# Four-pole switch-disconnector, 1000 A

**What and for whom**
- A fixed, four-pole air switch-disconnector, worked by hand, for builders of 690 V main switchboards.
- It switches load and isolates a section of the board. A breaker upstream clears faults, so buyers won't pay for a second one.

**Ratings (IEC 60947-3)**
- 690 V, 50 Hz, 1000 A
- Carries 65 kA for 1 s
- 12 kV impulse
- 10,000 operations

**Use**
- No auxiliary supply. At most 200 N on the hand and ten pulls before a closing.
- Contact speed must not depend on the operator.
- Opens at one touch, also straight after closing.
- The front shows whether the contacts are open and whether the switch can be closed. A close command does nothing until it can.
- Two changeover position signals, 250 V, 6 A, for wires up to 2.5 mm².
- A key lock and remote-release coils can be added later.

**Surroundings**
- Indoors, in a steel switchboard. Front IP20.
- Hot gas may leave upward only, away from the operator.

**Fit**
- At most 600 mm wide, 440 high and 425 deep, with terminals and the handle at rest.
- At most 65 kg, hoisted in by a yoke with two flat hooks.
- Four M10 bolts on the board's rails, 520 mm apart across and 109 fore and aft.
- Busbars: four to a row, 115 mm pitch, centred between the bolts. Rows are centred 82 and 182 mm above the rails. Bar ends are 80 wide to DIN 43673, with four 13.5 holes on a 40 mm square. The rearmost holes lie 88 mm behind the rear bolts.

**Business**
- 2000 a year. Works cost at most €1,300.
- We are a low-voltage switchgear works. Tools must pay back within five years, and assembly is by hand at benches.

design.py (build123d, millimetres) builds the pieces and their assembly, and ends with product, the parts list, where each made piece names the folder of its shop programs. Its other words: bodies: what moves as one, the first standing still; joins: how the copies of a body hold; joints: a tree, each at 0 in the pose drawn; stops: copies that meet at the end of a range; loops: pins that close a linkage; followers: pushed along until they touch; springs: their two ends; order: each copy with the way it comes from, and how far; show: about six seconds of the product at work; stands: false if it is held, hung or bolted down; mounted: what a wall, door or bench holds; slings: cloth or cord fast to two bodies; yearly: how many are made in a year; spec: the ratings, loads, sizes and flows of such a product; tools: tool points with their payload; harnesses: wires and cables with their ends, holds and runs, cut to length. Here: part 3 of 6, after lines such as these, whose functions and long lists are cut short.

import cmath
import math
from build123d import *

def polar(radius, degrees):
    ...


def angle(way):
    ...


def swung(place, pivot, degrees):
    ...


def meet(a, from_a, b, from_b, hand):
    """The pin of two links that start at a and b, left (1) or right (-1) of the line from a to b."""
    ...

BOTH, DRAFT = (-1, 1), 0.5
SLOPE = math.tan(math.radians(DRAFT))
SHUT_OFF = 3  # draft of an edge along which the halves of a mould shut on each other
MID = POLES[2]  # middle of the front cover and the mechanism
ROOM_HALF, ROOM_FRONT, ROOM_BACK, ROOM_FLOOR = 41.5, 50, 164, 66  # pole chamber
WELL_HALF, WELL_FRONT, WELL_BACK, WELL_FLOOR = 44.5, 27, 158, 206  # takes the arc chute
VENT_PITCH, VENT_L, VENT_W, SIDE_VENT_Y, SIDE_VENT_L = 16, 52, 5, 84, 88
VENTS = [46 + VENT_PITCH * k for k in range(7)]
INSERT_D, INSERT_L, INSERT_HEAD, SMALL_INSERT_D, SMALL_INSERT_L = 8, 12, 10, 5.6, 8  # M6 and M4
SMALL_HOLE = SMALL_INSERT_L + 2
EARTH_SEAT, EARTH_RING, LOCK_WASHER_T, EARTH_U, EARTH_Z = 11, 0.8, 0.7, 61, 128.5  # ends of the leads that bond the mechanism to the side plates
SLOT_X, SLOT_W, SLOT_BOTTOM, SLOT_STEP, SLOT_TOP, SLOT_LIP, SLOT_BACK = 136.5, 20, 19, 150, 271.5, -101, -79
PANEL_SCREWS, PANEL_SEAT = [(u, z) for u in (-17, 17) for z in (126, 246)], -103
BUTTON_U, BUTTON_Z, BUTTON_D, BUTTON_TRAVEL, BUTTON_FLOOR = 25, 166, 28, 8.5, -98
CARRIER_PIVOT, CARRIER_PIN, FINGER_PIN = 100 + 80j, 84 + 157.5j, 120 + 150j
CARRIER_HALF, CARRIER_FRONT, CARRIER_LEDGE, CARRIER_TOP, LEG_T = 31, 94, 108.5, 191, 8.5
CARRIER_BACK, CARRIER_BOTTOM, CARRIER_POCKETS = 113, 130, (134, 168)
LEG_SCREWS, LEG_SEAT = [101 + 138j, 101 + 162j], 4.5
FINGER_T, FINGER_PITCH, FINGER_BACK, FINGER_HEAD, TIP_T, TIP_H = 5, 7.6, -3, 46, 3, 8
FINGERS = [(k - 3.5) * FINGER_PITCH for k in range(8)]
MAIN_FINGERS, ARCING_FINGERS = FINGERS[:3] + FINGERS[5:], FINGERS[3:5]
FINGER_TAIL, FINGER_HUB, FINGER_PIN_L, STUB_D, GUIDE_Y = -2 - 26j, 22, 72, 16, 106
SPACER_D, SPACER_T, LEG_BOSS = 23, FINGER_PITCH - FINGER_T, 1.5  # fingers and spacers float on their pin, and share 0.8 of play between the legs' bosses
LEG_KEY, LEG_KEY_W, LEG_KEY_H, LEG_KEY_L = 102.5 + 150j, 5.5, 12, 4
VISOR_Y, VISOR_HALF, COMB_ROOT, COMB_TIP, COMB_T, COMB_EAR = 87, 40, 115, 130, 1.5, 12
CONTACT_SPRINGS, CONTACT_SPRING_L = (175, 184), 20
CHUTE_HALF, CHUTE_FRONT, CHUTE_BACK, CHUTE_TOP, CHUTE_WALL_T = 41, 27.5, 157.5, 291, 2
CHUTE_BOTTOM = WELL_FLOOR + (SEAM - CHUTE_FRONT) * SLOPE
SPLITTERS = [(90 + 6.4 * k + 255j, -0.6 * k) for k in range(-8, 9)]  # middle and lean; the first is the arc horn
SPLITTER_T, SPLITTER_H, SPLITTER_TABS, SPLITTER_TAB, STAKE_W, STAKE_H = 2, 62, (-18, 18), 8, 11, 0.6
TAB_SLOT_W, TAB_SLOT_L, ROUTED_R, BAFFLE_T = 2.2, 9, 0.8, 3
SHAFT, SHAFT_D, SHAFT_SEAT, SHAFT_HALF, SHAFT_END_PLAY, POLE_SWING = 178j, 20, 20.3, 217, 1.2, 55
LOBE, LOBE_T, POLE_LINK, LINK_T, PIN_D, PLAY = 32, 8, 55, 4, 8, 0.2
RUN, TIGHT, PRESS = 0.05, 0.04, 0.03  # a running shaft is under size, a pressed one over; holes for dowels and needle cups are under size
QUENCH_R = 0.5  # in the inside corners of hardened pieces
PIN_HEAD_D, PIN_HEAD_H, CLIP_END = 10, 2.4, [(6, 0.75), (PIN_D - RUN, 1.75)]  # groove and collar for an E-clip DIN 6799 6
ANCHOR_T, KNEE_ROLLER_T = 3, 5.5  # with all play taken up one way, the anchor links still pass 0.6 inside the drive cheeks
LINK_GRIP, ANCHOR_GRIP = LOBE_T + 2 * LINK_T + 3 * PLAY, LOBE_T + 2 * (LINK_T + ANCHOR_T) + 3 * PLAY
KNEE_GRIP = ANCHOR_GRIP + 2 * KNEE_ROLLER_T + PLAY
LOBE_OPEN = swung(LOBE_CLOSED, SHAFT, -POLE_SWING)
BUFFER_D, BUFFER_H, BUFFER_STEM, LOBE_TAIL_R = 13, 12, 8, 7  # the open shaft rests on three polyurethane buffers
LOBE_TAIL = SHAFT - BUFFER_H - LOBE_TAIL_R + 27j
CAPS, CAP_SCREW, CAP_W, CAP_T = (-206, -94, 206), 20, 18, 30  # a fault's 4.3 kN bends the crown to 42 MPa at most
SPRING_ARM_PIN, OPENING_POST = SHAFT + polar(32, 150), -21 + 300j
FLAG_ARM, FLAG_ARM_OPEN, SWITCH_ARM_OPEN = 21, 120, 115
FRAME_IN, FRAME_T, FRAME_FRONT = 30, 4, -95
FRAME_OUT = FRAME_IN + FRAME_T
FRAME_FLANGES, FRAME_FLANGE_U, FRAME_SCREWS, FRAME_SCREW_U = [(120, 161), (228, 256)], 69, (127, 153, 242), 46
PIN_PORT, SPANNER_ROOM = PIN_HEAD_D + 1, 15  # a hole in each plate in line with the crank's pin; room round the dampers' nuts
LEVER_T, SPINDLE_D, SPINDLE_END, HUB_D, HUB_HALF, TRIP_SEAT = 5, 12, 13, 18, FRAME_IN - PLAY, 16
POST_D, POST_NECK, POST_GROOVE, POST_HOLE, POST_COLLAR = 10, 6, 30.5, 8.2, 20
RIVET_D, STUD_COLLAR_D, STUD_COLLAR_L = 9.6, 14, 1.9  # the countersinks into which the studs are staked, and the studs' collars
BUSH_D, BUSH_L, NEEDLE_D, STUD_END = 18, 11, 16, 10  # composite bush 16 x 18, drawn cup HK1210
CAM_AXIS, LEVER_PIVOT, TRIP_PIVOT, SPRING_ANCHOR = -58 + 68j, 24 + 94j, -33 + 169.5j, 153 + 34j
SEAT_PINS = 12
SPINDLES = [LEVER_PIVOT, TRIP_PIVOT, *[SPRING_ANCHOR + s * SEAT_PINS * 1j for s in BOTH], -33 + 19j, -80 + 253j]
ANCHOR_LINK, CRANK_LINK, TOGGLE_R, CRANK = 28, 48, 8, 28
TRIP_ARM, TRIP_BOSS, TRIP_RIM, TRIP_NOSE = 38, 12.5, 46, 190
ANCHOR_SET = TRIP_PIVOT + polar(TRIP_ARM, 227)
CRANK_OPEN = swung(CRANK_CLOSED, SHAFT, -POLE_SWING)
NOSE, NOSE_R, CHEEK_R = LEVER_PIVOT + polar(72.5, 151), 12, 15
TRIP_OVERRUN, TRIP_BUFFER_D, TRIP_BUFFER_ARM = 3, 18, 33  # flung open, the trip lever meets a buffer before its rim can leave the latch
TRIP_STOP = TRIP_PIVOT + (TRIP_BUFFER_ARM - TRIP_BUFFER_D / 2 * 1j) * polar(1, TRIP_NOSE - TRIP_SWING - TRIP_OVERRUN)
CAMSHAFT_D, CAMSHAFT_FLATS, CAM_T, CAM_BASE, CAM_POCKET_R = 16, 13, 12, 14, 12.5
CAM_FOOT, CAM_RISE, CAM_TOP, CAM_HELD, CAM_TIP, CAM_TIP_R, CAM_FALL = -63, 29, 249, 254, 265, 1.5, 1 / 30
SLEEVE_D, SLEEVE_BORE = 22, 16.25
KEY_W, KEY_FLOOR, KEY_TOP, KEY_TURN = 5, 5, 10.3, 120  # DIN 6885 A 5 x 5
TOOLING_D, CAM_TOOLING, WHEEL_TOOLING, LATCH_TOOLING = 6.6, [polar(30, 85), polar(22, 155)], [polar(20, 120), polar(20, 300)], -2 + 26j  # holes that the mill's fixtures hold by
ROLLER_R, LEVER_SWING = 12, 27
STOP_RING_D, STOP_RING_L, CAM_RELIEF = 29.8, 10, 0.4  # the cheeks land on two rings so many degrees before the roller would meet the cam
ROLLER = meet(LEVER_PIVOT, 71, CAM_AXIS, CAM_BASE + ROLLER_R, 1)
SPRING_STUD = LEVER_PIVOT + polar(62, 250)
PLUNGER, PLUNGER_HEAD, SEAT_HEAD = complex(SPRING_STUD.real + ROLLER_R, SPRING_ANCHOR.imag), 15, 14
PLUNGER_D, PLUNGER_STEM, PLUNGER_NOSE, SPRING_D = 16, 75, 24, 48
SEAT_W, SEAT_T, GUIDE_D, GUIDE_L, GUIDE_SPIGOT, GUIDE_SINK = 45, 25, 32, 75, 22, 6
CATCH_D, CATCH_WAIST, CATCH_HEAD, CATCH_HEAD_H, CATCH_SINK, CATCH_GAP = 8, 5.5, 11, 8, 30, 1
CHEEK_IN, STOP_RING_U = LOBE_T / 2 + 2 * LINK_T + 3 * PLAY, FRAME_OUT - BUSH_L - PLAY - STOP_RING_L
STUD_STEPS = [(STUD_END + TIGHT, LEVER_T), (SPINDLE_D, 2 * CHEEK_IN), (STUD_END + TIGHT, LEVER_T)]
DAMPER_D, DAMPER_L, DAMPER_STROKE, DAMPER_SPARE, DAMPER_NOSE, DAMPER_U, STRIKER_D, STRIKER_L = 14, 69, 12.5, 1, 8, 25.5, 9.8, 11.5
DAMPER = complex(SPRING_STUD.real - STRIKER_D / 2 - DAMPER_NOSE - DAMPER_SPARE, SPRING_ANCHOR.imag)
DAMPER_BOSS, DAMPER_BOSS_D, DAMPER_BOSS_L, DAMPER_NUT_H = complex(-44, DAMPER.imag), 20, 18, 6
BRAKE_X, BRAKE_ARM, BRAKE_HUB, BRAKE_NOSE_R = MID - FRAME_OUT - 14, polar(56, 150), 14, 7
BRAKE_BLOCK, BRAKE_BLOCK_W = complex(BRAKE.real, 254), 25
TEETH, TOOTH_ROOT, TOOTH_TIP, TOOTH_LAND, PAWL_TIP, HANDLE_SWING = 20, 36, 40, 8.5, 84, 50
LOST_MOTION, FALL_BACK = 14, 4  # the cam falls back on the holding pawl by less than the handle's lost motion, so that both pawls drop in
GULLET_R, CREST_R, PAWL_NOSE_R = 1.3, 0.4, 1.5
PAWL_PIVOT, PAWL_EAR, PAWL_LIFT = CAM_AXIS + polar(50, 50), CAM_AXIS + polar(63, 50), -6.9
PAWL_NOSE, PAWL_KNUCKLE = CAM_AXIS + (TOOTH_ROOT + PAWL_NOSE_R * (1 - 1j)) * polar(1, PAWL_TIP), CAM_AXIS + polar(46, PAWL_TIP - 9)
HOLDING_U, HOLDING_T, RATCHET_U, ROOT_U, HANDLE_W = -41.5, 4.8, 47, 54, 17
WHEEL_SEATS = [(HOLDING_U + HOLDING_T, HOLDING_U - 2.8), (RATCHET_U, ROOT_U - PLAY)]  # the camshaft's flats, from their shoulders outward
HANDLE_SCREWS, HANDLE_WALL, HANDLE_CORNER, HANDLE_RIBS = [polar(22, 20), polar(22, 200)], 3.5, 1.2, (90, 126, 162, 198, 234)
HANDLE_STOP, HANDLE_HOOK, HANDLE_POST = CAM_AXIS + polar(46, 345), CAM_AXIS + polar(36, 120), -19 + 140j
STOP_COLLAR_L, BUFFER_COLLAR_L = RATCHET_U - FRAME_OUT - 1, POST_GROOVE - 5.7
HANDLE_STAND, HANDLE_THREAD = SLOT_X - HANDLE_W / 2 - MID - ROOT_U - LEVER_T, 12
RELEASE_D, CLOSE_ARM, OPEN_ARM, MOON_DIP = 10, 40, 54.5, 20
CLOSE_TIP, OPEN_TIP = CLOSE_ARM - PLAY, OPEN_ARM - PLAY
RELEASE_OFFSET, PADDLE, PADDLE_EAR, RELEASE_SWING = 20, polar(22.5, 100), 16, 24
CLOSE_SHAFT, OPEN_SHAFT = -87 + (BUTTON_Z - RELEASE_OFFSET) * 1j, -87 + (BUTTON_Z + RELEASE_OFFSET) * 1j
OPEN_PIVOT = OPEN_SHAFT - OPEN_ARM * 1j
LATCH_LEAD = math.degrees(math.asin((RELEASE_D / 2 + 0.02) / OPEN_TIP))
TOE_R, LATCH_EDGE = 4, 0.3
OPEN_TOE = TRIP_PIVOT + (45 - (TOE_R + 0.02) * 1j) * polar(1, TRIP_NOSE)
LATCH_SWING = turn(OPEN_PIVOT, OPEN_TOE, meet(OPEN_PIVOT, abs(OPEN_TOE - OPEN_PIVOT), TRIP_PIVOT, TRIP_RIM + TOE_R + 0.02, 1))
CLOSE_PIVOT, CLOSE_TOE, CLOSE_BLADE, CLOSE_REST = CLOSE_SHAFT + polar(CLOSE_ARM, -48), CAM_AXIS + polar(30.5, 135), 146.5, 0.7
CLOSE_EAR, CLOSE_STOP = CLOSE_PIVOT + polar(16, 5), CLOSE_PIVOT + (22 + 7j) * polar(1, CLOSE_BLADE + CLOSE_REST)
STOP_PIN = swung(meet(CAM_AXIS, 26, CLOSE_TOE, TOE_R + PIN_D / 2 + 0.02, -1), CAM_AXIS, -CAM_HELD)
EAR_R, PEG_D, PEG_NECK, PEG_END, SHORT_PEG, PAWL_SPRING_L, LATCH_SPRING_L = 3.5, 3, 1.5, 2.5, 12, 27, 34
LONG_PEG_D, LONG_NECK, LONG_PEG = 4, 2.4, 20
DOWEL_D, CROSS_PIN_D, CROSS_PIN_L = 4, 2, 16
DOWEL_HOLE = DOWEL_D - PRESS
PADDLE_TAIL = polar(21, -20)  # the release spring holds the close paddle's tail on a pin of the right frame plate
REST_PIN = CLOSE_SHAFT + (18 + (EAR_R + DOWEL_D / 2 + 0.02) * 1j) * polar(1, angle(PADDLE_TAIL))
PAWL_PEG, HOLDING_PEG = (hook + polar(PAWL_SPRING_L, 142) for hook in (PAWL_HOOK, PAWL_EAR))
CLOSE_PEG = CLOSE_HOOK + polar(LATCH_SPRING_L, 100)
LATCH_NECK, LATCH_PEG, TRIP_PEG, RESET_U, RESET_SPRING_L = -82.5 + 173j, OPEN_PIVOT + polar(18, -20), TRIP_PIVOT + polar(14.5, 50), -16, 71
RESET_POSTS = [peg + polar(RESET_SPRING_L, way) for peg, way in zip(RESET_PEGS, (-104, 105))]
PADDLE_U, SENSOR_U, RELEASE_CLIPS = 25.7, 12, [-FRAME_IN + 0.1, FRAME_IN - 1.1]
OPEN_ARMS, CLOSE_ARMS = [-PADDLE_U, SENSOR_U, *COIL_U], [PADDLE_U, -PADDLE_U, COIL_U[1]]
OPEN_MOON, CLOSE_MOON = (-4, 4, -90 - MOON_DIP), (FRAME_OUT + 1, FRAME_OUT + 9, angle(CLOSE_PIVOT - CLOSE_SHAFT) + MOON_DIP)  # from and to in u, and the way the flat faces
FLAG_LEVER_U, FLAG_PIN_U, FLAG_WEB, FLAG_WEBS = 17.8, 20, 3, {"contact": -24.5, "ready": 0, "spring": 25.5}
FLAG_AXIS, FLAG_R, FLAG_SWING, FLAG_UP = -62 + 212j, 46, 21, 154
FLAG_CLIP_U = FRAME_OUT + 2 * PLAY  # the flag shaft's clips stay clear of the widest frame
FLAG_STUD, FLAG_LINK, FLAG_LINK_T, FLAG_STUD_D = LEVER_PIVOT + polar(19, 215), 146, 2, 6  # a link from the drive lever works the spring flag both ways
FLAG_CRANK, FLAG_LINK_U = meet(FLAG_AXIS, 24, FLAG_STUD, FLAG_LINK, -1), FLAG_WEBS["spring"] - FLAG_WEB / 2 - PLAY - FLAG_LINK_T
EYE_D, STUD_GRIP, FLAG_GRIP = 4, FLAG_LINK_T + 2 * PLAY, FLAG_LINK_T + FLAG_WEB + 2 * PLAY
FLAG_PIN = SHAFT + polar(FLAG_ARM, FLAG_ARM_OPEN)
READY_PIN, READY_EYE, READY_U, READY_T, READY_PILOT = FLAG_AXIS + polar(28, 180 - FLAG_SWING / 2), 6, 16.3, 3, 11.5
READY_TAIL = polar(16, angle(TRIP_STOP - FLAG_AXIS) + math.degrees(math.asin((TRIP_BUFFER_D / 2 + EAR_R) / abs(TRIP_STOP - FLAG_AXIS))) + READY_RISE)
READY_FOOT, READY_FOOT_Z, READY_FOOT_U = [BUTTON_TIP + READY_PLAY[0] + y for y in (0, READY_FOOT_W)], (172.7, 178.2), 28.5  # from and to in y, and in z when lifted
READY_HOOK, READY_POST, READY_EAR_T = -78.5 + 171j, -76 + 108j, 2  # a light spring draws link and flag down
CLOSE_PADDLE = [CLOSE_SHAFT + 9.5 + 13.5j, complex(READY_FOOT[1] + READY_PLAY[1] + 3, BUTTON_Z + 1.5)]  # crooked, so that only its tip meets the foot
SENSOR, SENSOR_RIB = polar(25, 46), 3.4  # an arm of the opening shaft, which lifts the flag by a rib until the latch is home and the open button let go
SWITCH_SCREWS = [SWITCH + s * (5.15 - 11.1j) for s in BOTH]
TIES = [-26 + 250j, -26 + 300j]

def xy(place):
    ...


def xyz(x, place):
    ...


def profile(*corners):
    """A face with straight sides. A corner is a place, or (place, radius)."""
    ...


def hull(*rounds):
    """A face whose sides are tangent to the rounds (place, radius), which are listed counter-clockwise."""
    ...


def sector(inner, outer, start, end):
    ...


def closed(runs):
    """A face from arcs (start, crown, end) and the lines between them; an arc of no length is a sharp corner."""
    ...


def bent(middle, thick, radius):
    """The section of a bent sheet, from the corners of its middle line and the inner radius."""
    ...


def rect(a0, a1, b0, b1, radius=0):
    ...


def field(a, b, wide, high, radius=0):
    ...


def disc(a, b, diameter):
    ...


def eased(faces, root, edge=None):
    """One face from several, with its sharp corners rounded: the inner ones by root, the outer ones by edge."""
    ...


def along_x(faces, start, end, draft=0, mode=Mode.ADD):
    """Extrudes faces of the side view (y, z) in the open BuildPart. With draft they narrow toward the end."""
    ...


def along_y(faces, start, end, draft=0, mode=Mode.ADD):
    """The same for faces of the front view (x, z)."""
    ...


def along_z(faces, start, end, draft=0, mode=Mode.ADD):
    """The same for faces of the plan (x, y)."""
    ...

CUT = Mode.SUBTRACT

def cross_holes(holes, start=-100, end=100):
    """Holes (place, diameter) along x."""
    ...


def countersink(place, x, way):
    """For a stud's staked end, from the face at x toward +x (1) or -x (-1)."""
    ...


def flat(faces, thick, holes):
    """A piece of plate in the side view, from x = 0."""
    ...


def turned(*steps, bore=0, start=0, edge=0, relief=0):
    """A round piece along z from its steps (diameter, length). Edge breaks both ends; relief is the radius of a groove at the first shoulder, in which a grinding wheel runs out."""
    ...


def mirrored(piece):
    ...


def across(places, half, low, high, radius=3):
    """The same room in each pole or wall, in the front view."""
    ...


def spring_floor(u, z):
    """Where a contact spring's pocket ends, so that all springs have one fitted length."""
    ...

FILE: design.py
def make_carrier(reamed=True):
    """About its pivot, as it stands when closed. Its back is hollowed to seat the finger spacers and holds the springs; its flanks are square, with a closed pocket for each leg's key."""
    y, z, back = -CARRIER_PIVOT.real, -CARRIER_PIVOT.imag, CARRIER_BACK
    front, key = CARRIER_FRONT + y, LEG_KEY - CARRIER_PIVOT
    outline = [complex(CARRIER_FRONT, CARRIER_BOTTOM), complex(CARRIER_LEDGE, CARRIER_BOTTOM + 0.3), complex(CARRIER_LEDGE, FINGER_PIN.imag),
               complex(back, FINGER_PIN.imag), complex(back, CARRIER_TOP - 0.2), complex(CARRIER_FRONT, CARRIER_TOP)]
    with BuildPart() as carrier:
        along_x(profile(*[place - CARRIER_PIVOT for place in outline]), -CARRIER_HALF, CARRIER_HALF)
        cross_holes([(FINGER_PIN - CARRIER_PIVOT, SPACER_D + 0.1)])
        along_y(field(0, CARRIER_PIN.imag + z, LOBE_T, 24, 1), front, CARRIER_PIN.real - 11 + y, DRAFT)
        along_x([profile(*[CARRIER_PIN - CARRIER_PIVOT + complex(a, s * b) for a, b in ((-12, 6), (-12, 13), (-5, 13))]) for s in BOTH], -LOBE_T, LOBE_T, mode=CUT)
        along_y([rect(*sorted((s * 4.5, s * 17)), *[end + z for end in CARRIER_POCKETS], 2) for s in BOTH], front, front + 9, 1, CUT)
        for height in CONTACT_SPRINGS:
            for bank in (MAIN_FINGERS, ARCING_FINGERS):
                along_y([disc(u, height + z, 6.2) for u in bank], back + y, spring_floor(bank[0], height).real + y, DRAFT, CUT)
        if reamed:
            cross_holes([(CARRIER_PIN - CARRIER_PIVOT, PIN_D)], -LOBE_T, LOBE_T)
        for s in BOTH:
            cross_holes([(place - CARRIER_PIVOT, SMALL_INSERT_D) for place in LEG_SCREWS], s * CARRIER_HALF, s * (CARRIER_HALF - SMALL_HOLE))
            along_x(field(*xy(key), LEG_KEY_W + 0.1, LEG_KEY_H + 0.1, 1), s * CARRIER_HALF, s * (CARRIER_HALF - LEG_KEY_L - 0.3), 1, CUT)
    return carrier.part


def make_right_leg():
    """Its inner face is x = 0. The hollow stub turns in the seam of the casing, a key takes the shear off the screws both ways, and a boss ends the stack of fingers."""
    rounds = [(CARRIER_PIVOT, 11), (FINGER_PIN, 10), (complex(112, CARRIER_TOP), 6), (complex(100, CARRIER_TOP), 6)]
    panel = [(102.5 + 100j, 7), (114 + 125j, 4), (100 + 125j, 4)]
    about_pivot = lambda outline: hull(*[(place - CARRIER_PIVOT, radius) for place, radius in outline])
    with BuildPart() as leg:
        along_x(about_pivot(rounds), 0, LEG_T, 1)
        along_x(about_pivot(panel), LEG_T, LEG_T / 2, 3, CUT)
        along_x(disc(0, 0, 20), LEG_T, ROOM_HALF - CARRIER_HALF - 0.3)
        along_x(disc(0, 0, STUB_D - 0.2), LEG_T, LEG_T + 7.5, DRAFT)
        along_x(disc(0, 0, 6), 0, LEG_T + 3, 1, CUT)
        along_x(field(*xy(LEG_KEY - CARRIER_PIVOT), LEG_KEY_W, LEG_KEY_H, 1), 0, -LEG_KEY_L, 1)
        along_x(disc(*xy(FINGER_PIN - CARRIER_PIVOT), 2 * PIN_D), 0, -LEG_BOSS, 1)
        along_x(field(*xy(complex(GUIDE_Y, CARRIER_TOP + 0.8) - CARRIER_PIVOT), COMB_EAR + 2 * PLAY, COMB_T + 2 * PLAY), 0, 4, 1, CUT)
        along_x(disc(*xy(FINGER_PIN - CARRIER_PIVOT), PIN_D + 0.1), -LEG_BOSS, FINGER_PIN_L / 2 - CARRIER_HALF + PLAY, DRAFT, CUT)
        along_x([disc(*xy(place - CARRIER_PIVOT), 9) for place in LEG_SCREWS], LEG_T, LEG_SEAT, 1, CUT)
        along_x([disc(*xy(place - CARRIER_PIVOT), 4.6) for place in LEG_SCREWS], LEG_SEAT, 0, 1, CUT)
    return leg.part


def make_left_leg():
    return mirrored(make_right_leg())


def make_finger_guide():
    """A comb on top of the carrier, its ears in the legs; y = 0 is the middle of the ears. Its visor is as wide as the chamber, and lies 5 mm under the casing's shelf when the toes part."""
    visor, root, tip = (y - GUIDE_Y for y in (VISOR_Y, COMB_ROOT, COMB_TIP))
    comb = rect(FINGERS[0] - FINGER_T / 2, FINGERS[-1] + FINGER_T / 2, visor, tip) - across(FINGERS, FINGER_T / 2 + PLAY, root, tip + 1, 0)
    with BuildPart() as guide:
        along_z(eased([comb.face(), field(0, 0, 2 * CARRIER_HALF + 7, COMB_EAR), rect(-VISOR_HALF, VISOR_HALF, visor, CARRIER_FRONT - GUIDE_Y - 0.5)], ROUTED_R), 0, COMB_T)
    return guide.part


# ---------------------------------------------------------------- Arc chute
def tabs(staked):
    """Two tabs a side, which pass through the chute's walls and are spread outside them."""
    outside = CHUTE_HALF + CHUTE_WALL_T
    wide, high = (STAKE_W, STAKE_H) if staked else (SPLITTER_TAB, STAKE_H * STAKE_W / SPLITTER_TAB)
    for s in BOTH:
        along_x([field(0, z, SPLITTER_T, SPLITTER_TAB) for z in SPLITTER_TABS], s * CHUTE_HALF, s * outside)
        along_x([field(0, z, SPLITTER_T, wide) for z in SPLITTER_TABS], s * outside, s * (outside + high))


def make_arc_plate(staked=True):
    """The notch draws the arc up between the plates."""
    low, high = -SPLITTER_H / 2 * 1j, SPLITTER_H / 2 * 1j
    corners = [low - CHUTE_HALF, low - 30, -3 - 8j, 10j, 3 - 8j, low + 30, low + CHUTE_HALF, high + CHUTE_HALF, high - CHUTE_HALF]
    with BuildPart() as plate:
        along_y(profile(*[(corner, 1.5) for corner in corners]), -SPLITTER_T / 2, SPLITTER_T / 2)
        tabs(staked)
    return plate.part


def make_arc_horn(staked=True):
    """The foremost splitter. Like the others it is joined to no conductor; its foot turns the gas up into the stack and screens the casing's wall."""
    top, knee = SPLITTER_H / 2 * 1j, -37j
    tip = knee + polar(30, -14)
    with BuildPart() as horn:
        along_x(bent([top, knee, tip], SPLITTER_T, 2), -CHUTE_HALF, CHUTE_HALF)
        fillet([horn.edges().sort_by_distance(xyz(s * CHUTE_HALF, end))[0] for s in BOTH for end in (top, tip)], 3)
        tabs(staked)
    return horn.part


def make_chute_wall():
    slots = [Pos(*xy(place)) * Rot(0, 0, lean) * field(0, z, TAB_SLOT_W, TAB_SLOT_L, ROUTED_R) for place, lean in SPLITTERS for z in SPLITTER_TABS]
    with BuildPart() as wall:
        along_x(rect(CHUTE_FRONT, CHUTE_BACK, CHUTE_BOTTOM, CHUTE_TOP, 1), 0, CHUTE_WALL_T)
        along_x(slots, 0, CHUTE_WALL_T, mode=CUT)
    return wall.part


def make_chute_baffle():
    """Its slots lie between those of the cover."""
    with BuildPart() as baffle:
        along_z(rect(1 - WELL_HALF, WELL_HALF - 1, CHUTE_FRONT, CHUTE_BACK, 2), 0, BAFFLE_T)
        along_z([field(0, y - VENT_PITCH / 2, 66, 6, 2) for y in VENTS], 0, BAFFLE_T, mode=CUT)
    return baffle.part


# ---------------------------------------------------------------- Pole shaft and links
def make_pole_shaft():
    return turned((SHAFT_D, 2 * SHAFT_HALF), start=-SHAFT_HALF, edge=1)


def make_lobe():
    """Its tail meets a buffer when the switch opens."""
    pin, tail = LOBE_OPEN - SHAFT, LOBE_TAIL - SHAFT
    return flat(eased([hull((0, 16), (pin, 10)), hull((0, 16), (tail - 14j, LOBE_TAIL_R)), hull((tail - 14j, LOBE_TAIL_R), (tail, LOBE_TAIL_R))], 4), LOBE_T, [(0, SHAFT_D + 0.1), (pin, PIN_D)])


def make_crank():
    """The lobe of the middle pole, with a second eye for the toggle."""
    pin, eye = LOBE_OPEN - SHAFT, CRANK_OPEN - SHAFT
    return flat(eased([disc(0, 0, 28), hull((0, 9), (eye, 9), (pin, 10))], 4), LOBE_T, [(0, SHAFT_D + 0.1), (pin, PIN_D), (eye, PIN_D)])


def make_spring_arm():
    pin = SPRING_ARM_PIN - SHAFT
    return flat(hull((0, 16), (pin, 10)), LOBE_T, [(0, SHAFT_D + 0.1), (pin, POST_HOLE)])


def make_damper_arm():
    return flat(hull((0, BRAKE_HUB), (BRAKE_ARM, BRAKE_NOSE_R)), LOBE_T, [(0, SHAFT_D + 0.1)])


def make_signal_arm():
    return flat(hull((0, 14), (FLAG_ARM, 5.5)), LEVER_T, [(0, SHAFT_D + 0.1), (FLAG_ARM, DOWEL_HOLE)])


def flat_link(length, radius, thick=LINK_T, eye=PIN_D):
    return flat(hull((0, radius), (length, radius)), thick, [(0, eye), (length, eye)])


def make_pole_link():
    return flat_link(POLE_LINK, 9)


def make_bearing_cap():
    with BuildPart() as cap:
        along_y(field(0, 0, CAP_W, 2 * CAP_SCREW + 15, 4), 0, -CAP_T, 1)
        along_y(field(0, 0, CAP_W, 4 * CAP_SCREW), 0, -CAP_T, SHUT_OFF, Mode.INTERSECT)
        cross_holes([(0, SHAFT_SEAT)])
        along_y([disc(0, s * CAP_SCREW, 6.8) for s in BOTH], 0, -CAP_T, DRAFT, CUT)
    return cap.part


def make_buffer():
    return turned((6.5, BUFFER_STEM), (BUFFER_D, BUFFER_H), start=-BUFFER_STEM, edge=0.8)


def headed_pin(grip):
    """About the middle of its grip."""
    return turned((PIN_HEAD_D, PIN_HEAD_H), (PIN_D - RUN, grip), *CLIP_END, start=-grip / 2 - PIN_HEAD_H, edge=0.4, relief=QUENCH_R)


def make_link_pin():
    return headed_pin(LINK_GRIP)


def make_anchor_pin():
    return headed_pin(ANCHOR_GRIP)


def make_knee_pin():
    return headed_pin(KNEE_GRIP)


# ---------------------------------------------------------------- Mechanism frame
def frame_holes(hand):
    """The holes (place, diameter) of the left (-1) or right (1) frame plate."""
    cut = [(SHAFT, SHAFT_SEAT)]
    reamed = [(CAM_AXIS, BUSH_D), (CLOSE_SHAFT, RELEASE_D), (OPEN_SHAFT, RELEASE_D), (OPEN_PIVOT, PIN_D), (FLAG_AXIS, PIN_D)]
    drilled = [(place, 8.1) for place in SPINDLES]
    if hand < 0:
        return {"cut": cut + [(OPENING_POST, POST_HOLE), (TRIP_STOP, POST_HOLE)], "reamed": reamed,
                "drilled": drilled + [(HOLDING_PEG, PEG_D)] + [(place, LONG_PEG_D) for place in RESET_POSTS], "tapped": []}
    return {"cut": cut + [(HANDLE_POST, POST_HOLE)] + [(place + s * 5, 5) for place in TIES for s in BOTH],
            "reamed": reamed + [(CLOSE_STOP, DOWEL_HOLE), (REST_PIN, DOWEL_HOLE), (HANDLE_STOP, PIN_D)],
            "drilled": drilled + [(CLOSE_PEG, PEG_D), (READY_POST, LONG_PEG_D)], "tapped": [(place, 3) for place in SWITCH_SCREWS]}


def frame_studs(hand):
    """The studs of that plate: the place, the face at which each is staked, and the way it points."""
    return [(PAWL_PIVOT, -FRAME_IN, -1)] if hand < 0 else [(CLOSE_PIVOT, FRAME_IN, 1)]


def frame_plate(hand, ported=True):
    """About the middle of the mechanism. Two flanges bolt to the casing, two carry the control plate, and the notch caps the pole shaft."""
    u, mid, relief = hand * (FRAME_IN + FRAME_T / 2), FRAME_T / 2, -11
    sill, low, high = FRAME_FLANGES[0][0] - FRAME_T, FRAME_FLANGES[0][1] + FRAME_T, FRAME_FLANGES[1][0] - FRAME_T
    nut, eaves = DAMPER_BOSS.real - DAMPER_BOSS_L, DAMPER.imag + SPANNER_ROOM
    outline = profile((complex(FRAME_FRONT, eaves), 4), (complex(nut + 1, eaves), 3), (nut + 1 + 10j, 4), (165 + 10j, 6), (165 + 57j, 6), (40 + 57j, 4),
                      (complex(40, sill), 8), (complex(relief, sill), 2), (complex(relief, low), 2), complex(-0.3, low), complex(-0.3, high), (complex(relief, high), 2),
                      (relief + 311j, 6), (-42 + 311j, 6), (-66 + 270j, 10), (FRAME_FRONT + 262j, 4))
    with BuildPart() as plate:
        along_x(outline, hand * FRAME_IN, hand * FRAME_OUT)
        along_x(field(FRAME_FRONT, BUTTON_Z, 2 * (BUTTON_TRAVEL + 2), 16, 3), hand * FRAME_IN, hand * FRAME_OUT, mode=CUT)
        # a slot for the damper, and a wider mouth on whose edges its boss lies; its nut stands free in front
        chord = math.sqrt(DAMPER_BOSS_D**2 / 4 - (FRAME_IN - DAMPER_U) ** 2)
        openings = [(FRAME_FRONT, SPRING_STUD.real + DAMPER_STROKE, 6, 5), (FRAME_FRONT, DAMPER_BOSS.real, chord, 0.5)]
        along_x([rect(front, back, DAMPER.imag - half, DAMPER.imag + half, radius) for front, back, half, radius in openings], hand * FRAME_IN, hand * FRAME_OUT, mode=CUT)
        for ends in FRAME_FLANGES:
            along_z(bent([complex(u, relief - 1), complex(u, -mid), complex(hand * FRAME_FLANGE_U, -mid)], FRAME_T, FRAME_T), *ends)
        for _, z in PANEL_SCREWS[:2]:
            along_z(bent([complex(u, FRAME_FRONT + 1), complex(u, PANEL_SEAT + mid), complex(hand * 11, PANEL_SEAT + mid)], FRAME_T, FRAME_T), z - 7, z + 7)
        along_y([disc(hand * FRAME_SCREW_U, z, 6.6) for z in FRAME_SCREWS], 0, -FRAME_T, mode=CUT)
        along_y(disc(hand * EARTH_U, EARTH_Z, 6), 0, -FRAME_T, mode=CUT)
        if ported:
            cross_holes([(CRANK_OPEN, PIN_PORT)])
        along_y([disc(*at, 4) for at in PANEL_SCREWS], PANEL_SEAT, PANEL_SEAT + FRAME_T, mode=CUT)
        cross_holes([hole for holes in frame_holes(hand).values() for hole in holes] + [(place, PIN_D) for place, *_ in frame_studs(hand)], hand * FRAME_IN, hand * FRAME_OUT)
        for stud in frame_studs(hand):
            countersink(*stud)
    return plate.part


def make_left_frame_plate():
    return frame_plate(-1)


def make_right_frame_plate():
    return frame_plate(1)


def make_spindle():
    """Holds the frame plates apart, with an M8 nut at each end; levers turn on it, and the spring's seat hangs on it."""
    return turned((8, SPINDLE_END), (SPINDLE_D - 2 * RUN, 2 * FRAME_IN), (8, SPINDLE_END), start=-FRAME_IN - SPINDLE_END, edge=0.8)


def post(*steps):
    """Its spigot places it, and it is welded round its foot at z = 0."""
    return turned((PIN_D - RUN, FRAME_T), *steps, start=-FRAME_T, edge=0.5)


def make_post():
    """The groove takes a spring's hook."""
    return post((POST_D, POST_GROOVE - 1.7), (POST_NECK, 3.4), (POST_D, 2.3))


def make_buffer_post():
    """The groove takes the buffer's bead; the collar spreads the blow over the frame plate."""
    return post((POST_COLLAR, BUFFER_COLLAR_L), (POST_D, 4), (POST_NECK, 3.4), (POST_D, 2.3))


def make_stop_post():
    """Stands in the slot of the handle's root; its collar ends short of the ratchet wheel."""
    return post((POST_COLLAR, STOP_COLLAR_L), (POST_D, ROOT_U + LEVER_T - RATCHET_U + 3))


def make_handle_post():
    """Carries the handle, so that its screw clamps steel."""
    top = HANDLE_STAND + HANDLE_W
    with BuildPart() as piece:
        add(post((14, HANDLE_STAND), (POST_D, HANDLE_W)))
        for diameter, depth in ((6, HANDLE_THREAD), (5, HANDLE_THREAD + 3)):
            along_z(disc(0, 0, diameter), top, top - depth, mode=CUT)
    return piece.part


def make_pawl_stud(staked=True):
    """Pressed in up to its collar at z = 0, and staked flush into a countersink. Its journal is case-hardened; the seat stays soft."""
    spigot = FRAME_T if staked else FRAME_T + PLAY
    with BuildPart() as stud:
        add(turned((PIN_D + TIGHT, spigot), (STUD_COLLAR_D, STUD_COLLAR_L), (PIN_D - RUN, LEVER_T + PLAY), *CLIP_END, start=-spigot, edge=0.4))
        if staked:
            along_z(disc(0, 0, RIVET_D), -spigot, 1 - spigot, 45)
    return stud.part


def make_damper_boss():
    """Tapped M14 x 1.5."""
    return turned((DAMPER_BOSS_D, DAMPER_BOSS_L), bore=DAMPER_D, edge=0.5)


def make_damper_block():
    """Square bar, tapped M14 x 1.5 about z and welded to the outside of the left frame plate."""
    plate = MID - FRAME_OUT - BRAKE_X
    with BuildPart() as block:
        along_z(field(plate - BRAKE_BLOCK_W / 2, 0, BRAKE_BLOCK_W, BRAKE_BLOCK_W), 0, DAMPER_BOSS_L)
        along_z(disc(0, 0, DAMPER_D), 0, DAMPER_BOSS_L, mode=CUT)
    return block.part


# ---------------------------------------------------------------- Charging
def lever_lift(cam):
    """The drive lever's angle at this angle of the cam, up to the drop."""
    if cam > CAM_TOP:
        return LEVER_SWING - CAM_FALL * (math.hypot(cam - CAM_TOP, 1) - 1)
    return (LEVER_SWING + CAM_RELIEF) * math.sin(math.pi / 2 * max(cam - CAM_RISE, 0) / (CAM_TOP - CAM_RISE)) ** 2 - CAM_RELIEF


def roller_on_cam(cam):
    return swung(swung(ROLLER, LEVER_PIVOT, lever_lift(cam)) - CAM_AXIS, 0, -cam)


def cam_flank(cam):
    way = roller_on_cam(cam + 0.01) - roller_on_cam(cam - 0.01)
    return roller_on_cam(cam) - 1j * ROLLER_R * way / abs(way)


def cam_drop():
    """The ends of the straight drop, from the cam's tip to the pocket in which the roller comes to rest."""
    rest, tip = roller_on_cam(CAM_FOOT), cam_flank(CAM_TIP)
    pocket = rest + polar(CAM_POCKET_R - ROLLER_R, angle(rest))
    return tip, meet(pocket, CAM_POCKET_R, tip, math.sqrt(abs(tip - pocket) ** 2 - CAM_POCKET_R**2), 1)


def make_cam():
    flank, (tip, heel) = [cam_flank(cam) for cam in range(CAM_FOOT, CAM_TIP + 1, 4)], cam_drop()
    with BuildPart() as cam:
        with BuildSketch(Plane.YZ) as outline:
            with BuildLine():
                Spline([xy(place) for place in flank])
                Line(xy(tip), xy(heel))
                RadiusArc(xy(heel), xy(flank[0]), -CAM_POCKET_R)
            make_face()
            fillet(outline.vertices().sort_by_distance(xy(tip))[0], CAM_TIP_R)
        extrude(amount=CAM_T)
        cross_holes([(0, CAMSHAFT_D)] + [(place, TOOLING_D) for place in CAM_TOOLING])
        along_x(Rot(0, 0, KEY_TURN) * rect(0, KEY_TOP, -KEY_W / 2, KEY_W / 2), 0, CAM_T, mode=CUT)
    return cam.part


def make_camshaft():
    """Along x about the cam, its keyway upward. The wheels sit on flats, the left one behind a circlip DIN 471 16; the handle turns on the thin end, behind an E-clip DIN 6799 8."""
    step, clip = WHEEL_SEATS[1][1], SLOT_X - MID + HANDLE_W / 2 + PLAY
    steps = [(CAMSHAFT_D - RUN, 1.7), (15.2, 1.1), (CAMSHAFT_D - RUN, step - HOLDING_U), (SPINDLE_D - RUN, clip - step), (8, 1.05), (SPINDLE_D - RUN, 2)]
    with BuildPart() as shaft:
        add(turned(*steps, start=WHEEL_SEATS[0][1], edge=0.5), rotation=(0, 90, 0))
        for seat in WHEEL_SEATS:
            along_x([field(0, s * ((CAMSHAFT_FLATS - RUN) / 2 + 2), 20, 4) for s in BOTH], *seat, mode=CUT)
        with BuildSketch(Plane.XY.offset(KEY_FLOOR)):
            SlotOverall(CAM_T, KEY_W)
        extrude(amount=KEY_W, mode=CUT)
    return shaft.part


def wheel_bore():
    return (Rot(0, 0, KEY_TURN - 90) * field(0, 0, 20, CAMSHAFT_FLATS) & disc(0, 0, CAMSHAFT_D)).face()


def toothed_wheel(thick, lead, missing, holes):
    """A tooth's face stands lead degrees ahead of the pawl, with a land before it."""
    pitch, runs = 360 / TEETH, []
    for k in reversed(range(TEETH)):
        face, land = PAWL_TIP + lead - k * pitch, pitch if k in missing else TOOTH_LAND
        runs.append([polar(TOOTH_ROOT, face - TOOTH_LAND + land * part) for part in (0, 0.5, 1)])
        if k not in missing:
            runs.append([polar(TOOTH_TIP, face)] * 3)
    with BuildPart() as wheel:
        along_x(eased([closed(runs)], GULLET_R, CREST_R), 0, thick)
        along_x(wheel_bore(), 0, thick, mode=CUT)
        cross_holes([(place, TOOLING_D) for place in WHEEL_TOOLING] + holes)
    return wheel.part


def make_ratchet_wheel():
    """At full charge the driving pawl idles in the toothless sector."""
    return toothed_wheel(LEVER_T, LOST_MOTION, range(13, 16), [(STOP_PIN - CAM_AXIS, PIN_D - PRESS)])


def make_holding_wheel(thick=HOLDING_T):
    """Its inner face lies on a thrust ring, which runs on the flange of the camshaft's bush."""
    return toothed_wheel(thick, FALL_BACK, (), [])


def make_ratchet_sleeve():
    return turned((SLEEVE_D, RATCHET_U - FRAME_OUT - 1.2), bore=SLEEVE_BORE, edge=0.4)


def make_cam_sleeve():
    return turned((SLEEVE_D, STOP_RING_U - CAM_T / 2), bore=SLEEVE_BORE, edge=0.4)


def make_stop_ring():
    """Loose on the camshaft next to its bush, where it ends the drive lever's closing stroke."""
    return turned((STOP_RING_D, STOP_RING_L), bore=SLEEVE_BORE, edge=0.4)


def make_pawl():
    nose, knuckle, ear = (place - PAWL_PIVOT for place in (PAWL_NOSE, PAWL_KNUCKLE, PAWL_EAR))
    arms = [hull((0, 8), (ear, EAR_R)), hull((0, 8), (knuckle, 4)), hull((knuckle, 4), (nose, PAWL_NOSE_R))]
    return flat(eased(arms, 3), LEVER_T, [(0, PIN_D), (ear, PEG_D)])


def make_handle_root():
    """Carries the driving pawl and screens the ratchet wheel from the cover's slot; the ends of its curved slot are the handle's stops."""
    stop, pivot, peg, hook = (place - CAM_AXIS for place in (HANDLE_STOP, PAWL_PIVOT, PAWL_PEG, HANDLE_HOOK))
    with BuildPart() as root:
        along_x(hull(*[(swung(stop, 0, -HANDLE_SWING * part), 10) for part in (2, 1, 0.5, 0)], (pivot, 9), (peg, 5), (hook, 7), (HANDLE_SCREWS[1], 13)), 0, LEVER_T)
        with BuildSketch(Plane.YZ):
            SlotArc(Edge.make_three_point_arc(*[xy(swung(stop, 0, -HANDLE_SWING * part)) for part in (0.003, 0.5, 0.997)]), 10.25)
        extrude(amount=LEVER_T, mode=CUT)
        cross_holes([(0, SPINDLE_D), (pivot, PIN_D), (peg, PEG_D), (hook, PEG_D)] + [(place, PIN_D) for place in HANDLE_SCREWS])
        along_x(disc(*xy(pivot), RIVET_D + 2 * (LEVER_T - FRAME_T)), LEVER_T, FRAME_T - 1, 45, CUT)
    return root.part


def make_drive_cheek():
    """Half of the drive lever: its upper flank and nose push the toggle's knee, one roller runs on the cam and the spring pushes the other."""
    nose, roller, stud = (place - LEVER_PIVOT for place in (NOSE, ROLLER, SPRING_STUD))
    arms = [hull((0, CHEEK_R), (nose, NOSE_R)), hull((0, CHEEK_R), (nose / 2, 12), (roller, 11), (stud, 11))]
    return flat(eased(arms, 4), LEVER_T, [(0, HUB_D), (roller, STUD_END), (stud, STUD_END), (FLAG_STUD - LEVER_PIVOT, FLAG_STUD_D)])


def make_lever_hub():
    """The cheeks are pressed on against its collar."""
    seat = (HUB_D + TIGHT, HUB_HALF - CHEEK_IN)
    return turned(seat, (SLEEVE_D, 2 * CHEEK_IN), seat, bore=SPINDLE_D, start=-HUB_HALF, edge=0.5)


def make_lever_stud():
    return turned(*STUD_STEPS, start=-CHEEK_IN - LEVER_T, edge=0.4)


def make_striker_stud():
    """Carries the spring's roller; its long ends strike the dampers."""
    return turned((STRIKER_D, STRIKER_L), *STUD_STEPS, (STRIKER_D, STRIKER_L), start=-CHEEK_IN - LEVER_T - STRIKER_L, edge=0.4)


def make_lever_roller():
    return turned((2 * ROLLER_R, 2 * CHEEK_IN - 0.4), bore=NEEDLE_D - PRESS, start=0.2 - CHEEK_IN, edge=0.5)

def make_spring_plunger():
    """Along z from the face that pushes the drive lever's lower roller; its stem slides in the guide.
    Its stepped bore takes the catch bolt, and lets air in behind it as it flies out."""
    shoulder = CATCH_SINK + CATCH_HEAD_H + CATCH_GAP
    with BuildPart() as plunger:
        add(turned((PLUNGER_NOSE, PLUNGER_HEAD - LEVER_T), (PLUNGER_D - 0.1, LEVER_T + PLUNGER_STEM), edge=1, relief=QUENCH_R))
        along_z(disc(0, 0, CATCH_HEAD + 0.5), 0, shoulder, mode=CUT)
        along_z(disc(0, 0, CATCH_D + 0.5), shoulder, PLUNGER_HEAD + PLUNGER_STEM, mode=CUT)
    return plunger.part


def make_spring_plate():
    """The closing spring holds it on the plunger's shoulder."""
    return turned((SPRING_D, LEVER_T), bore=PLUNGER_D + 0.25)


def make_spring_guide():
    """Pressed into the seat at z = 0; it guides the spring outside and the plunger inside."""
    return turned((GUIDE_SPIGOT + 2 * TIGHT, GUIDE_SINK - 0.6), (GUIDE_D, GUIDE_L), bore=PLUNGER_D, start=0.6 - GUIDE_SINK, edge=0.5)


def make_spring_seat():
    """A bar between the frame plates, on two spindles, tapped M8 for the catch bolt."""
    with BuildPart() as seat:
        along_z(field(0, 0, 2 * (FRAME_IN - 0.5), SEAT_W), SEAT_HEAD - SEAT_T, SEAT_HEAD)
        along_z(disc(0, 0, GUIDE_SPIGOT), SEAT_HEAD, SEAT_HEAD - GUIDE_SINK, mode=CUT)
        along_z(disc(0, 0, CATCH_D), SEAT_HEAD, SEAT_HEAD - SEAT_T, mode=CUT)
        cross_holes([(s * SEAT_PINS, SPINDLE_D + 0.1) for s in BOTH])
    return seat.part


def make_catch_bolt():
    """Along z from the end of its thread, which is screwed into the spring seat with adhesive until it is flush with the seat's back."""
    sunk = SEAT_T - GUIDE_SINK
    reach = abs(SPRING_ANCHOR - PLUNGER) - SEAT_HEAD + GUIDE_SINK - CATCH_SINK - CATCH_HEAD_H
    with BuildPart() as bolt:
        add(turned((CATCH_D, sunk), (CATCH_WAIST, reach), (CATCH_HEAD, CATCH_HEAD_H), start=-sunk, edge=0.5))
        with BuildSketch(Plane.XY.offset(reach + CATCH_HEAD_H)):
            RegularPolygon(2.5, 6, major_radius=False)
        extrude(amount=-3.3, mode=CUT)
    return bolt.part


# ---------------------------------------------------------------- Toggle, latches and flags
def make_anchor_link():
    return flat_link(ANCHOR_LINK, TOGGLE_R, ANCHOR_T)


def make_crank_link():
    return flat_link(CRANK_LINK, TOGGLE_R - 0.5)


def make_toggle_roller():
    return turned((2 * TOGGLE_R, LINK_T), bore=PIN_D, edge=0.3)


def make_knee_roller():
    """A drive cheek pushes the toggle by it."""
    return turned((2 * TOGGLE_R, KNEE_ROLLER_T), bore=PIN_D, edge=0.3)


def make_trip_lever():
    """As it stands when latched. Once tripped, its rim keeps the opening latch out."""
    anchor, peg = ANCHOR_SET - TRIP_PIVOT, TRIP_PEG - TRIP_PIVOT
    return flat(eased([sector(0, TRIP_RIM, TRIP_NOSE, 240), hull((0, TRIP_BOSS), (peg, 4))], 3, 0.5), LOBE_T, [(0, TRIP_SEAT), (anchor, PIN_D), (peg, LONG_PEG_D)])


def make_trip_hub():
    """The trip lever is pressed on against its shoulder."""
    return turned((HUB_D, HUB_HALF - LOBE_T / 2), (TRIP_SEAT + TIGHT, HUB_HALF + LOBE_T / 2), bore=SPINDLE_D, start=-HUB_HALF, edge=0.5)


def make_trip_buffer():
    """Stretched over a post, with its bead in the groove at z = 0."""
    rim, bore, half = TRIP_BUFFER_D / 2, POST_D / 2 - 0.1, LOBE_T / 2
    section = [(rim - 0.1, half), (bore + 0.05, half), (bore, 1.6), (bore - 0.7, 1)]
    with BuildPart() as ring:
        revolve(Plane.XZ * profile(complex(rim), *[complex(r, s * z) for s in (1, -1) for r, z in section[::s]]), Axis.Z)
    return ring.part


def make_opening_latch():
    """As it stands when latched. The closing shaft passes clear through its eye."""
    toe, neck, peg = (place - OPEN_PIVOT for place in (OPEN_TOE, LATCH_NECK, LATCH_PEG))
    eye, lead, waist = swung(CLOSE_SHAFT - OPEN_PIVOT, 0, -LATCH_SWING / 2), 90 - LATCH_LEAD, -2 + 35j
    tip = closed([[polar(OPEN_TIP, lead - a) for a in (13, 6.5, 0)], [neck - 1] * 3, [neck + 4] * 3])
    arms = [hull((0, 9), (eye, 10.5)), hull((eye, 10.5), (waist, 4.5)), hull((waist, 4.5), (toe, TOE_R), (neck, 4.5)), tip, hull((0, 9), (peg, 4.5))]
    return flat(eased(arms, 2, LATCH_EDGE), LEVER_T, [(0, RELEASE_D), (eye, RELEASE_D + 4), (peg, LONG_PEG_D), (LATCH_TOOLING, PEG_D)])


def make_latch_shaft():
    """Turns in both frame plates, between which its shoulders hold it; the opening latch is pressed on against its collar."""
    journal, arm = (PIN_D - RUN, FRAME_T), FRAME_IN - PLAY - LEVER_T / 2
    return turned(journal, (RELEASE_D - PLAY, arm - 3), (SPINDLE_D, 3), (RELEASE_D + TIGHT, LEVER_T), (RELEASE_D - PLAY, arm), journal, start=PLAY - FRAME_OUT, edge=0.4)


def make_closing_latch():
    """As it stands when the cam's stop pin presses it on its half-moon."""
    toe, ear = CLOSE_TOE - CLOSE_PIVOT, CLOSE_EAR - CLOSE_PIVOT
    knee, blade = toe + polar(13, 100), Rot(0, 0, CLOSE_BLADE) * rect(0, CLOSE_ARM, -5, 5) & disc(0, 0, 2 * CLOSE_TIP)
    arms = [blade.face(), hull((0, 8.5), (knee, 6.5)), hull((knee, 6.5), (toe, TOE_R)), hull((0, 8.5), (ear, EAR_R))]
    return flat(eased(arms, 2, LATCH_EDGE), LEVER_T, [(0, PIN_D), (ear, PEG_D)])


def release_shaft(end, arms, moon):
    """Along x, as it stands when latched: grooves for E-clips DIN 6799 8, holes for the arms' pins, and the half-moon."""
    start = min(arms) - 6
    with BuildPart() as shaft:
        add(turned((RELEASE_D - RUN, end - start), start=start, edge=0.4), rotation=(0, 90, 0))
        for u in RELEASE_CLIPS:
            along_x(disc(0, 0, 12) - disc(0, 0, 8), u - 0.025, u + 1.025, mode=CUT)
        with BuildSketch(Plane.XY.rotated((moon[2], 0, 0))):
            add(rect(*moon[:2], 0, RELEASE_D, QUENCH_R))
        extrude(amount=RELEASE_D, both=True, mode=CUT)
        along_y([disc(u, 0, CROSS_PIN_D) for u in arms], -6, 6, mode=CUT)
    return shaft.part


def make_opening_shaft():
    return release_shaft(FRAME_OUT + 1, OPEN_ARMS, OPEN_MOON)


def make_closing_shaft():
    return release_shaft(CLOSE_MOON[1] - 1, CLOSE_ARMS, CLOSE_MOON)


def release_arm(*blade, ear=True, tails=()):
    """Pinned on a release shaft, about its middle plane: a spring or a coil's rod hooks into the ear, and the blade runs through these places to a round tip."""
    rounds = [(0, 4)] + [(place, 3) for place in blade]
    arms = [hull((0, 4), (PADDLE_EAR, EAR_R))] * ear + [hull(*pair) for pair in zip(rounds, rounds[1:])] + [hull((0, EAR_R), (tail, EAR_R)) for tail in tails]
    with BuildPart() as arm:
        along_x(eased([disc(0, 0, 16), *arms], 2), -LEVER_T / 2, LEVER_T / 2)
        cross_holes([(0, RELEASE_D)] + [(PADDLE_EAR, PEG_D)] * ear)
        along_y(disc(0, 0, CROSS_PIN_D), -9, CROSS_PIN_L / 2 + 2, mode=CUT)
    return arm.part


def make_paddle():
    """Crooked, so that only its tip meets the open button."""
    return release_arm(0.5 + 13j, PADDLE)


def make_close_paddle():
    return release_arm(*[place - CLOSE_SHAFT for place in CLOSE_PADDLE], ear=False, tails=[PADDLE_TAIL])


def make_ready_arm():
    return release_arm(SENSOR, ear=False)


def make_return_arm():
    return release_arm()


def make_flag_shaft():
    with BuildPart() as shaft:
        add(turned(*CLIP_END[::-1], (PIN_D - RUN, 2 * FLAG_CLIP_U), *CLIP_END, start=-FLAG_CLIP_U - sum(length for _, length in CLIP_END), edge=0.4), rotation=(0, 90, 0))
        along_y([disc(u, 0, CROSS_PIN_D) for u in (-FLAG_PIN_U, FLAG_LEVER_U + LEVER_T / 2)], -6, 6, mode=CUT)
    return shaft.part


def make_flag_lever():
    """The pole shaft works its fork both ways. The fork lies level, so that it slides over its pin as the mechanism goes on."""
    pin = FLAG_PIN - FLAG_AXIS
    with BuildPart() as lever:
        along_x(eased([disc(0, 0, 16), bent([0j, pin - 12, pin + 4], 11, 10)], 2, 1), 0, LEVER_T)
        along_x(Pos(*xy(pin)) * rect(-8, 9, -2.1, 2.1, 2), 0, LEVER_T, mode=CUT)
        cross_holes([(0, PIN_D)])
        along_y(disc(LEVER_T / 2, 0, CROSS_PIN_D), -9, CROSS_PIN_L / 2 + 1, mode=CUT)
    return lever.part


def curved_wall(inner, outer, start, end, parting, ends):
    """Round the x axis between two angles, with draft from its parting toward both ends."""
    for u in ends:
        thin = 2 * abs(u - parting) * SLOPE
        trim = math.degrees(thin / inner)
        loft([Plane.YZ.offset(parting) * sector(inner, outer, start, end), Plane.YZ.offset(u) * sector(inner + thin, outer - thin, start + trim, end - trim)], ruled=True)


def flag(top, web, face, hub, arms):
    """A curved face of two fields that starts at the angle top, on a web and a hub; face and hub are given from and to in u."""
    along_x([sector(0, FLAG_R - 1, top + 4, top + 22), hull((0, 5), (polar(25, top + 13), 3))] + arms, web - FLAG_WEB / 2, web + FLAG_WEB / 2)
    curved_wall(FLAG_R - 2, FLAG_R, top, top + 2 * FLAG_SWING, web, face)
    for end in hub:
        along_x(disc(0, 0, 13), web, end, 1)
        along_x(disc(0, 0, PIN_D + PLAY), web, end, -DRAFT, CUT)


def make_contact_flag(drilled=True):
    with BuildPart() as piece:
        flag(FLAG_UP + FLAG_SWING, FLAG_WEBS["contact"], (-36, -13), (PLAY - FRAME_IN, -10.1), [])
        if drilled:
            along_y(disc(-FLAG_PIN_U, 0, CROSS_PIN_D), -8, 8, mode=CUT)
    return piece.part


def make_spring_flag():
    """The flag link is pinned to its arm."""
    eye, web = FLAG_CRANK - FLAG_AXIS, FLAG_WEBS["spring"]
    with BuildPart() as piece:
        flag(FLAG_UP, web, (13, 36), (FLAG_LEVER_U + LEVER_T + PLAY, FRAME_IN - PLAY), [hull((0, 5.5), (eye, 4.5))])
        cross_holes([(eye, EYE_D + PLAY / 2)])
    return piece.part


def make_ready_flag():
    """Its lip lies on both other flags and its rib on the opening shaft's arm, so it drops to "ready" only with the contacts open, the spring charged and the latch home.
    The rib ends in a hollow boss, with a spigot for the ready link."""
    pin, end = READY_PIN - FLAG_AXIS, READY_U + READY_T + PLAY
    rib, tail = Rot(0, 0, angle(pin)) * rect(5, abs(pin), SENSOR_RIB - 2.5, SENSOR_RIB), hull((0, EAR_R), (READY_TAIL, EAR_R))
    with BuildPart() as piece:
        flag(FLAG_UP, FLAG_WEBS["ready"], (-9, 9), (-9.9, FLAG_LEVER_U - PLAY), [sector(FLAG_R - 5, FLAG_R - 1, FLAG_UP - 2, FLAG_UP + 6), disc(*xy(pin), 11), rib, tail])
        curved_wall(FLAG_R - 4, FLAG_R - 0.5, FLAG_UP - 3.5, FLAG_UP + 0.4, 0, (-21, 21))
        along_x([rib, disc(*xy(pin), 8)], FLAG_WEB / 2, READY_U - PLAY, DRAFT)
        along_x(disc(*xy(pin), READY_EYE - PLAY), READY_U - PLAY, end, DRAFT)
        along_x(disc(*xy(pin), 2.5), end, READY_PILOT, DRAFT, CUT)
        along_x(disc(*xy(pin), 4), -FLAG_WEB / 2, READY_PILOT, DRAFT, CUT)
    return piece.part


def make_ready_link():
    """About its eye, its left face at x = 0. The spring in its ear leans its shank on the back of the opening shaft, which guides the foot down between button and paddle.
    The foot has a lead-in toward each."""
    shank, (front, back), (low, high), about_eye = OPEN_SHAFT.real + RELEASE_D / 2, READY_FOOT, READY_FOOT_Z, Pos(*xy(-READY_PIN))
    toe = [complex(front, high), complex(front, low + 2), complex(front + 1, low)]
    corners = [READY_PIN - 3.5, (complex(shank, 202), 6), (complex(shank, high), 0.8), *toe, complex(shank + 6, low), (complex(shank + 6, 204), 10), READY_PIN + 3.5]
    with BuildPart() as piece:
        along_x([disc(0, 0, READY_EYE + 5), about_eye * profile(*corners)], READY_T, 0)
        along_x(about_eye * hull((READY_HOOK, 2.5), (READY_HOOK + 4j, 2.5)), READY_EAR_T, 0)
        along_x(about_eye * profile(*toe, (complex(back, low), 1), complex(back, high)), READY_T, READY_FOOT_U - READY_U, DRAFT)
        cross_holes([(0, READY_EYE), (READY_HOOK - READY_PIN, 2)])
    return piece.part


def make_flag_link():
    return flat_link(FLAG_LINK, 4, FLAG_LINK_T, EYE_D)
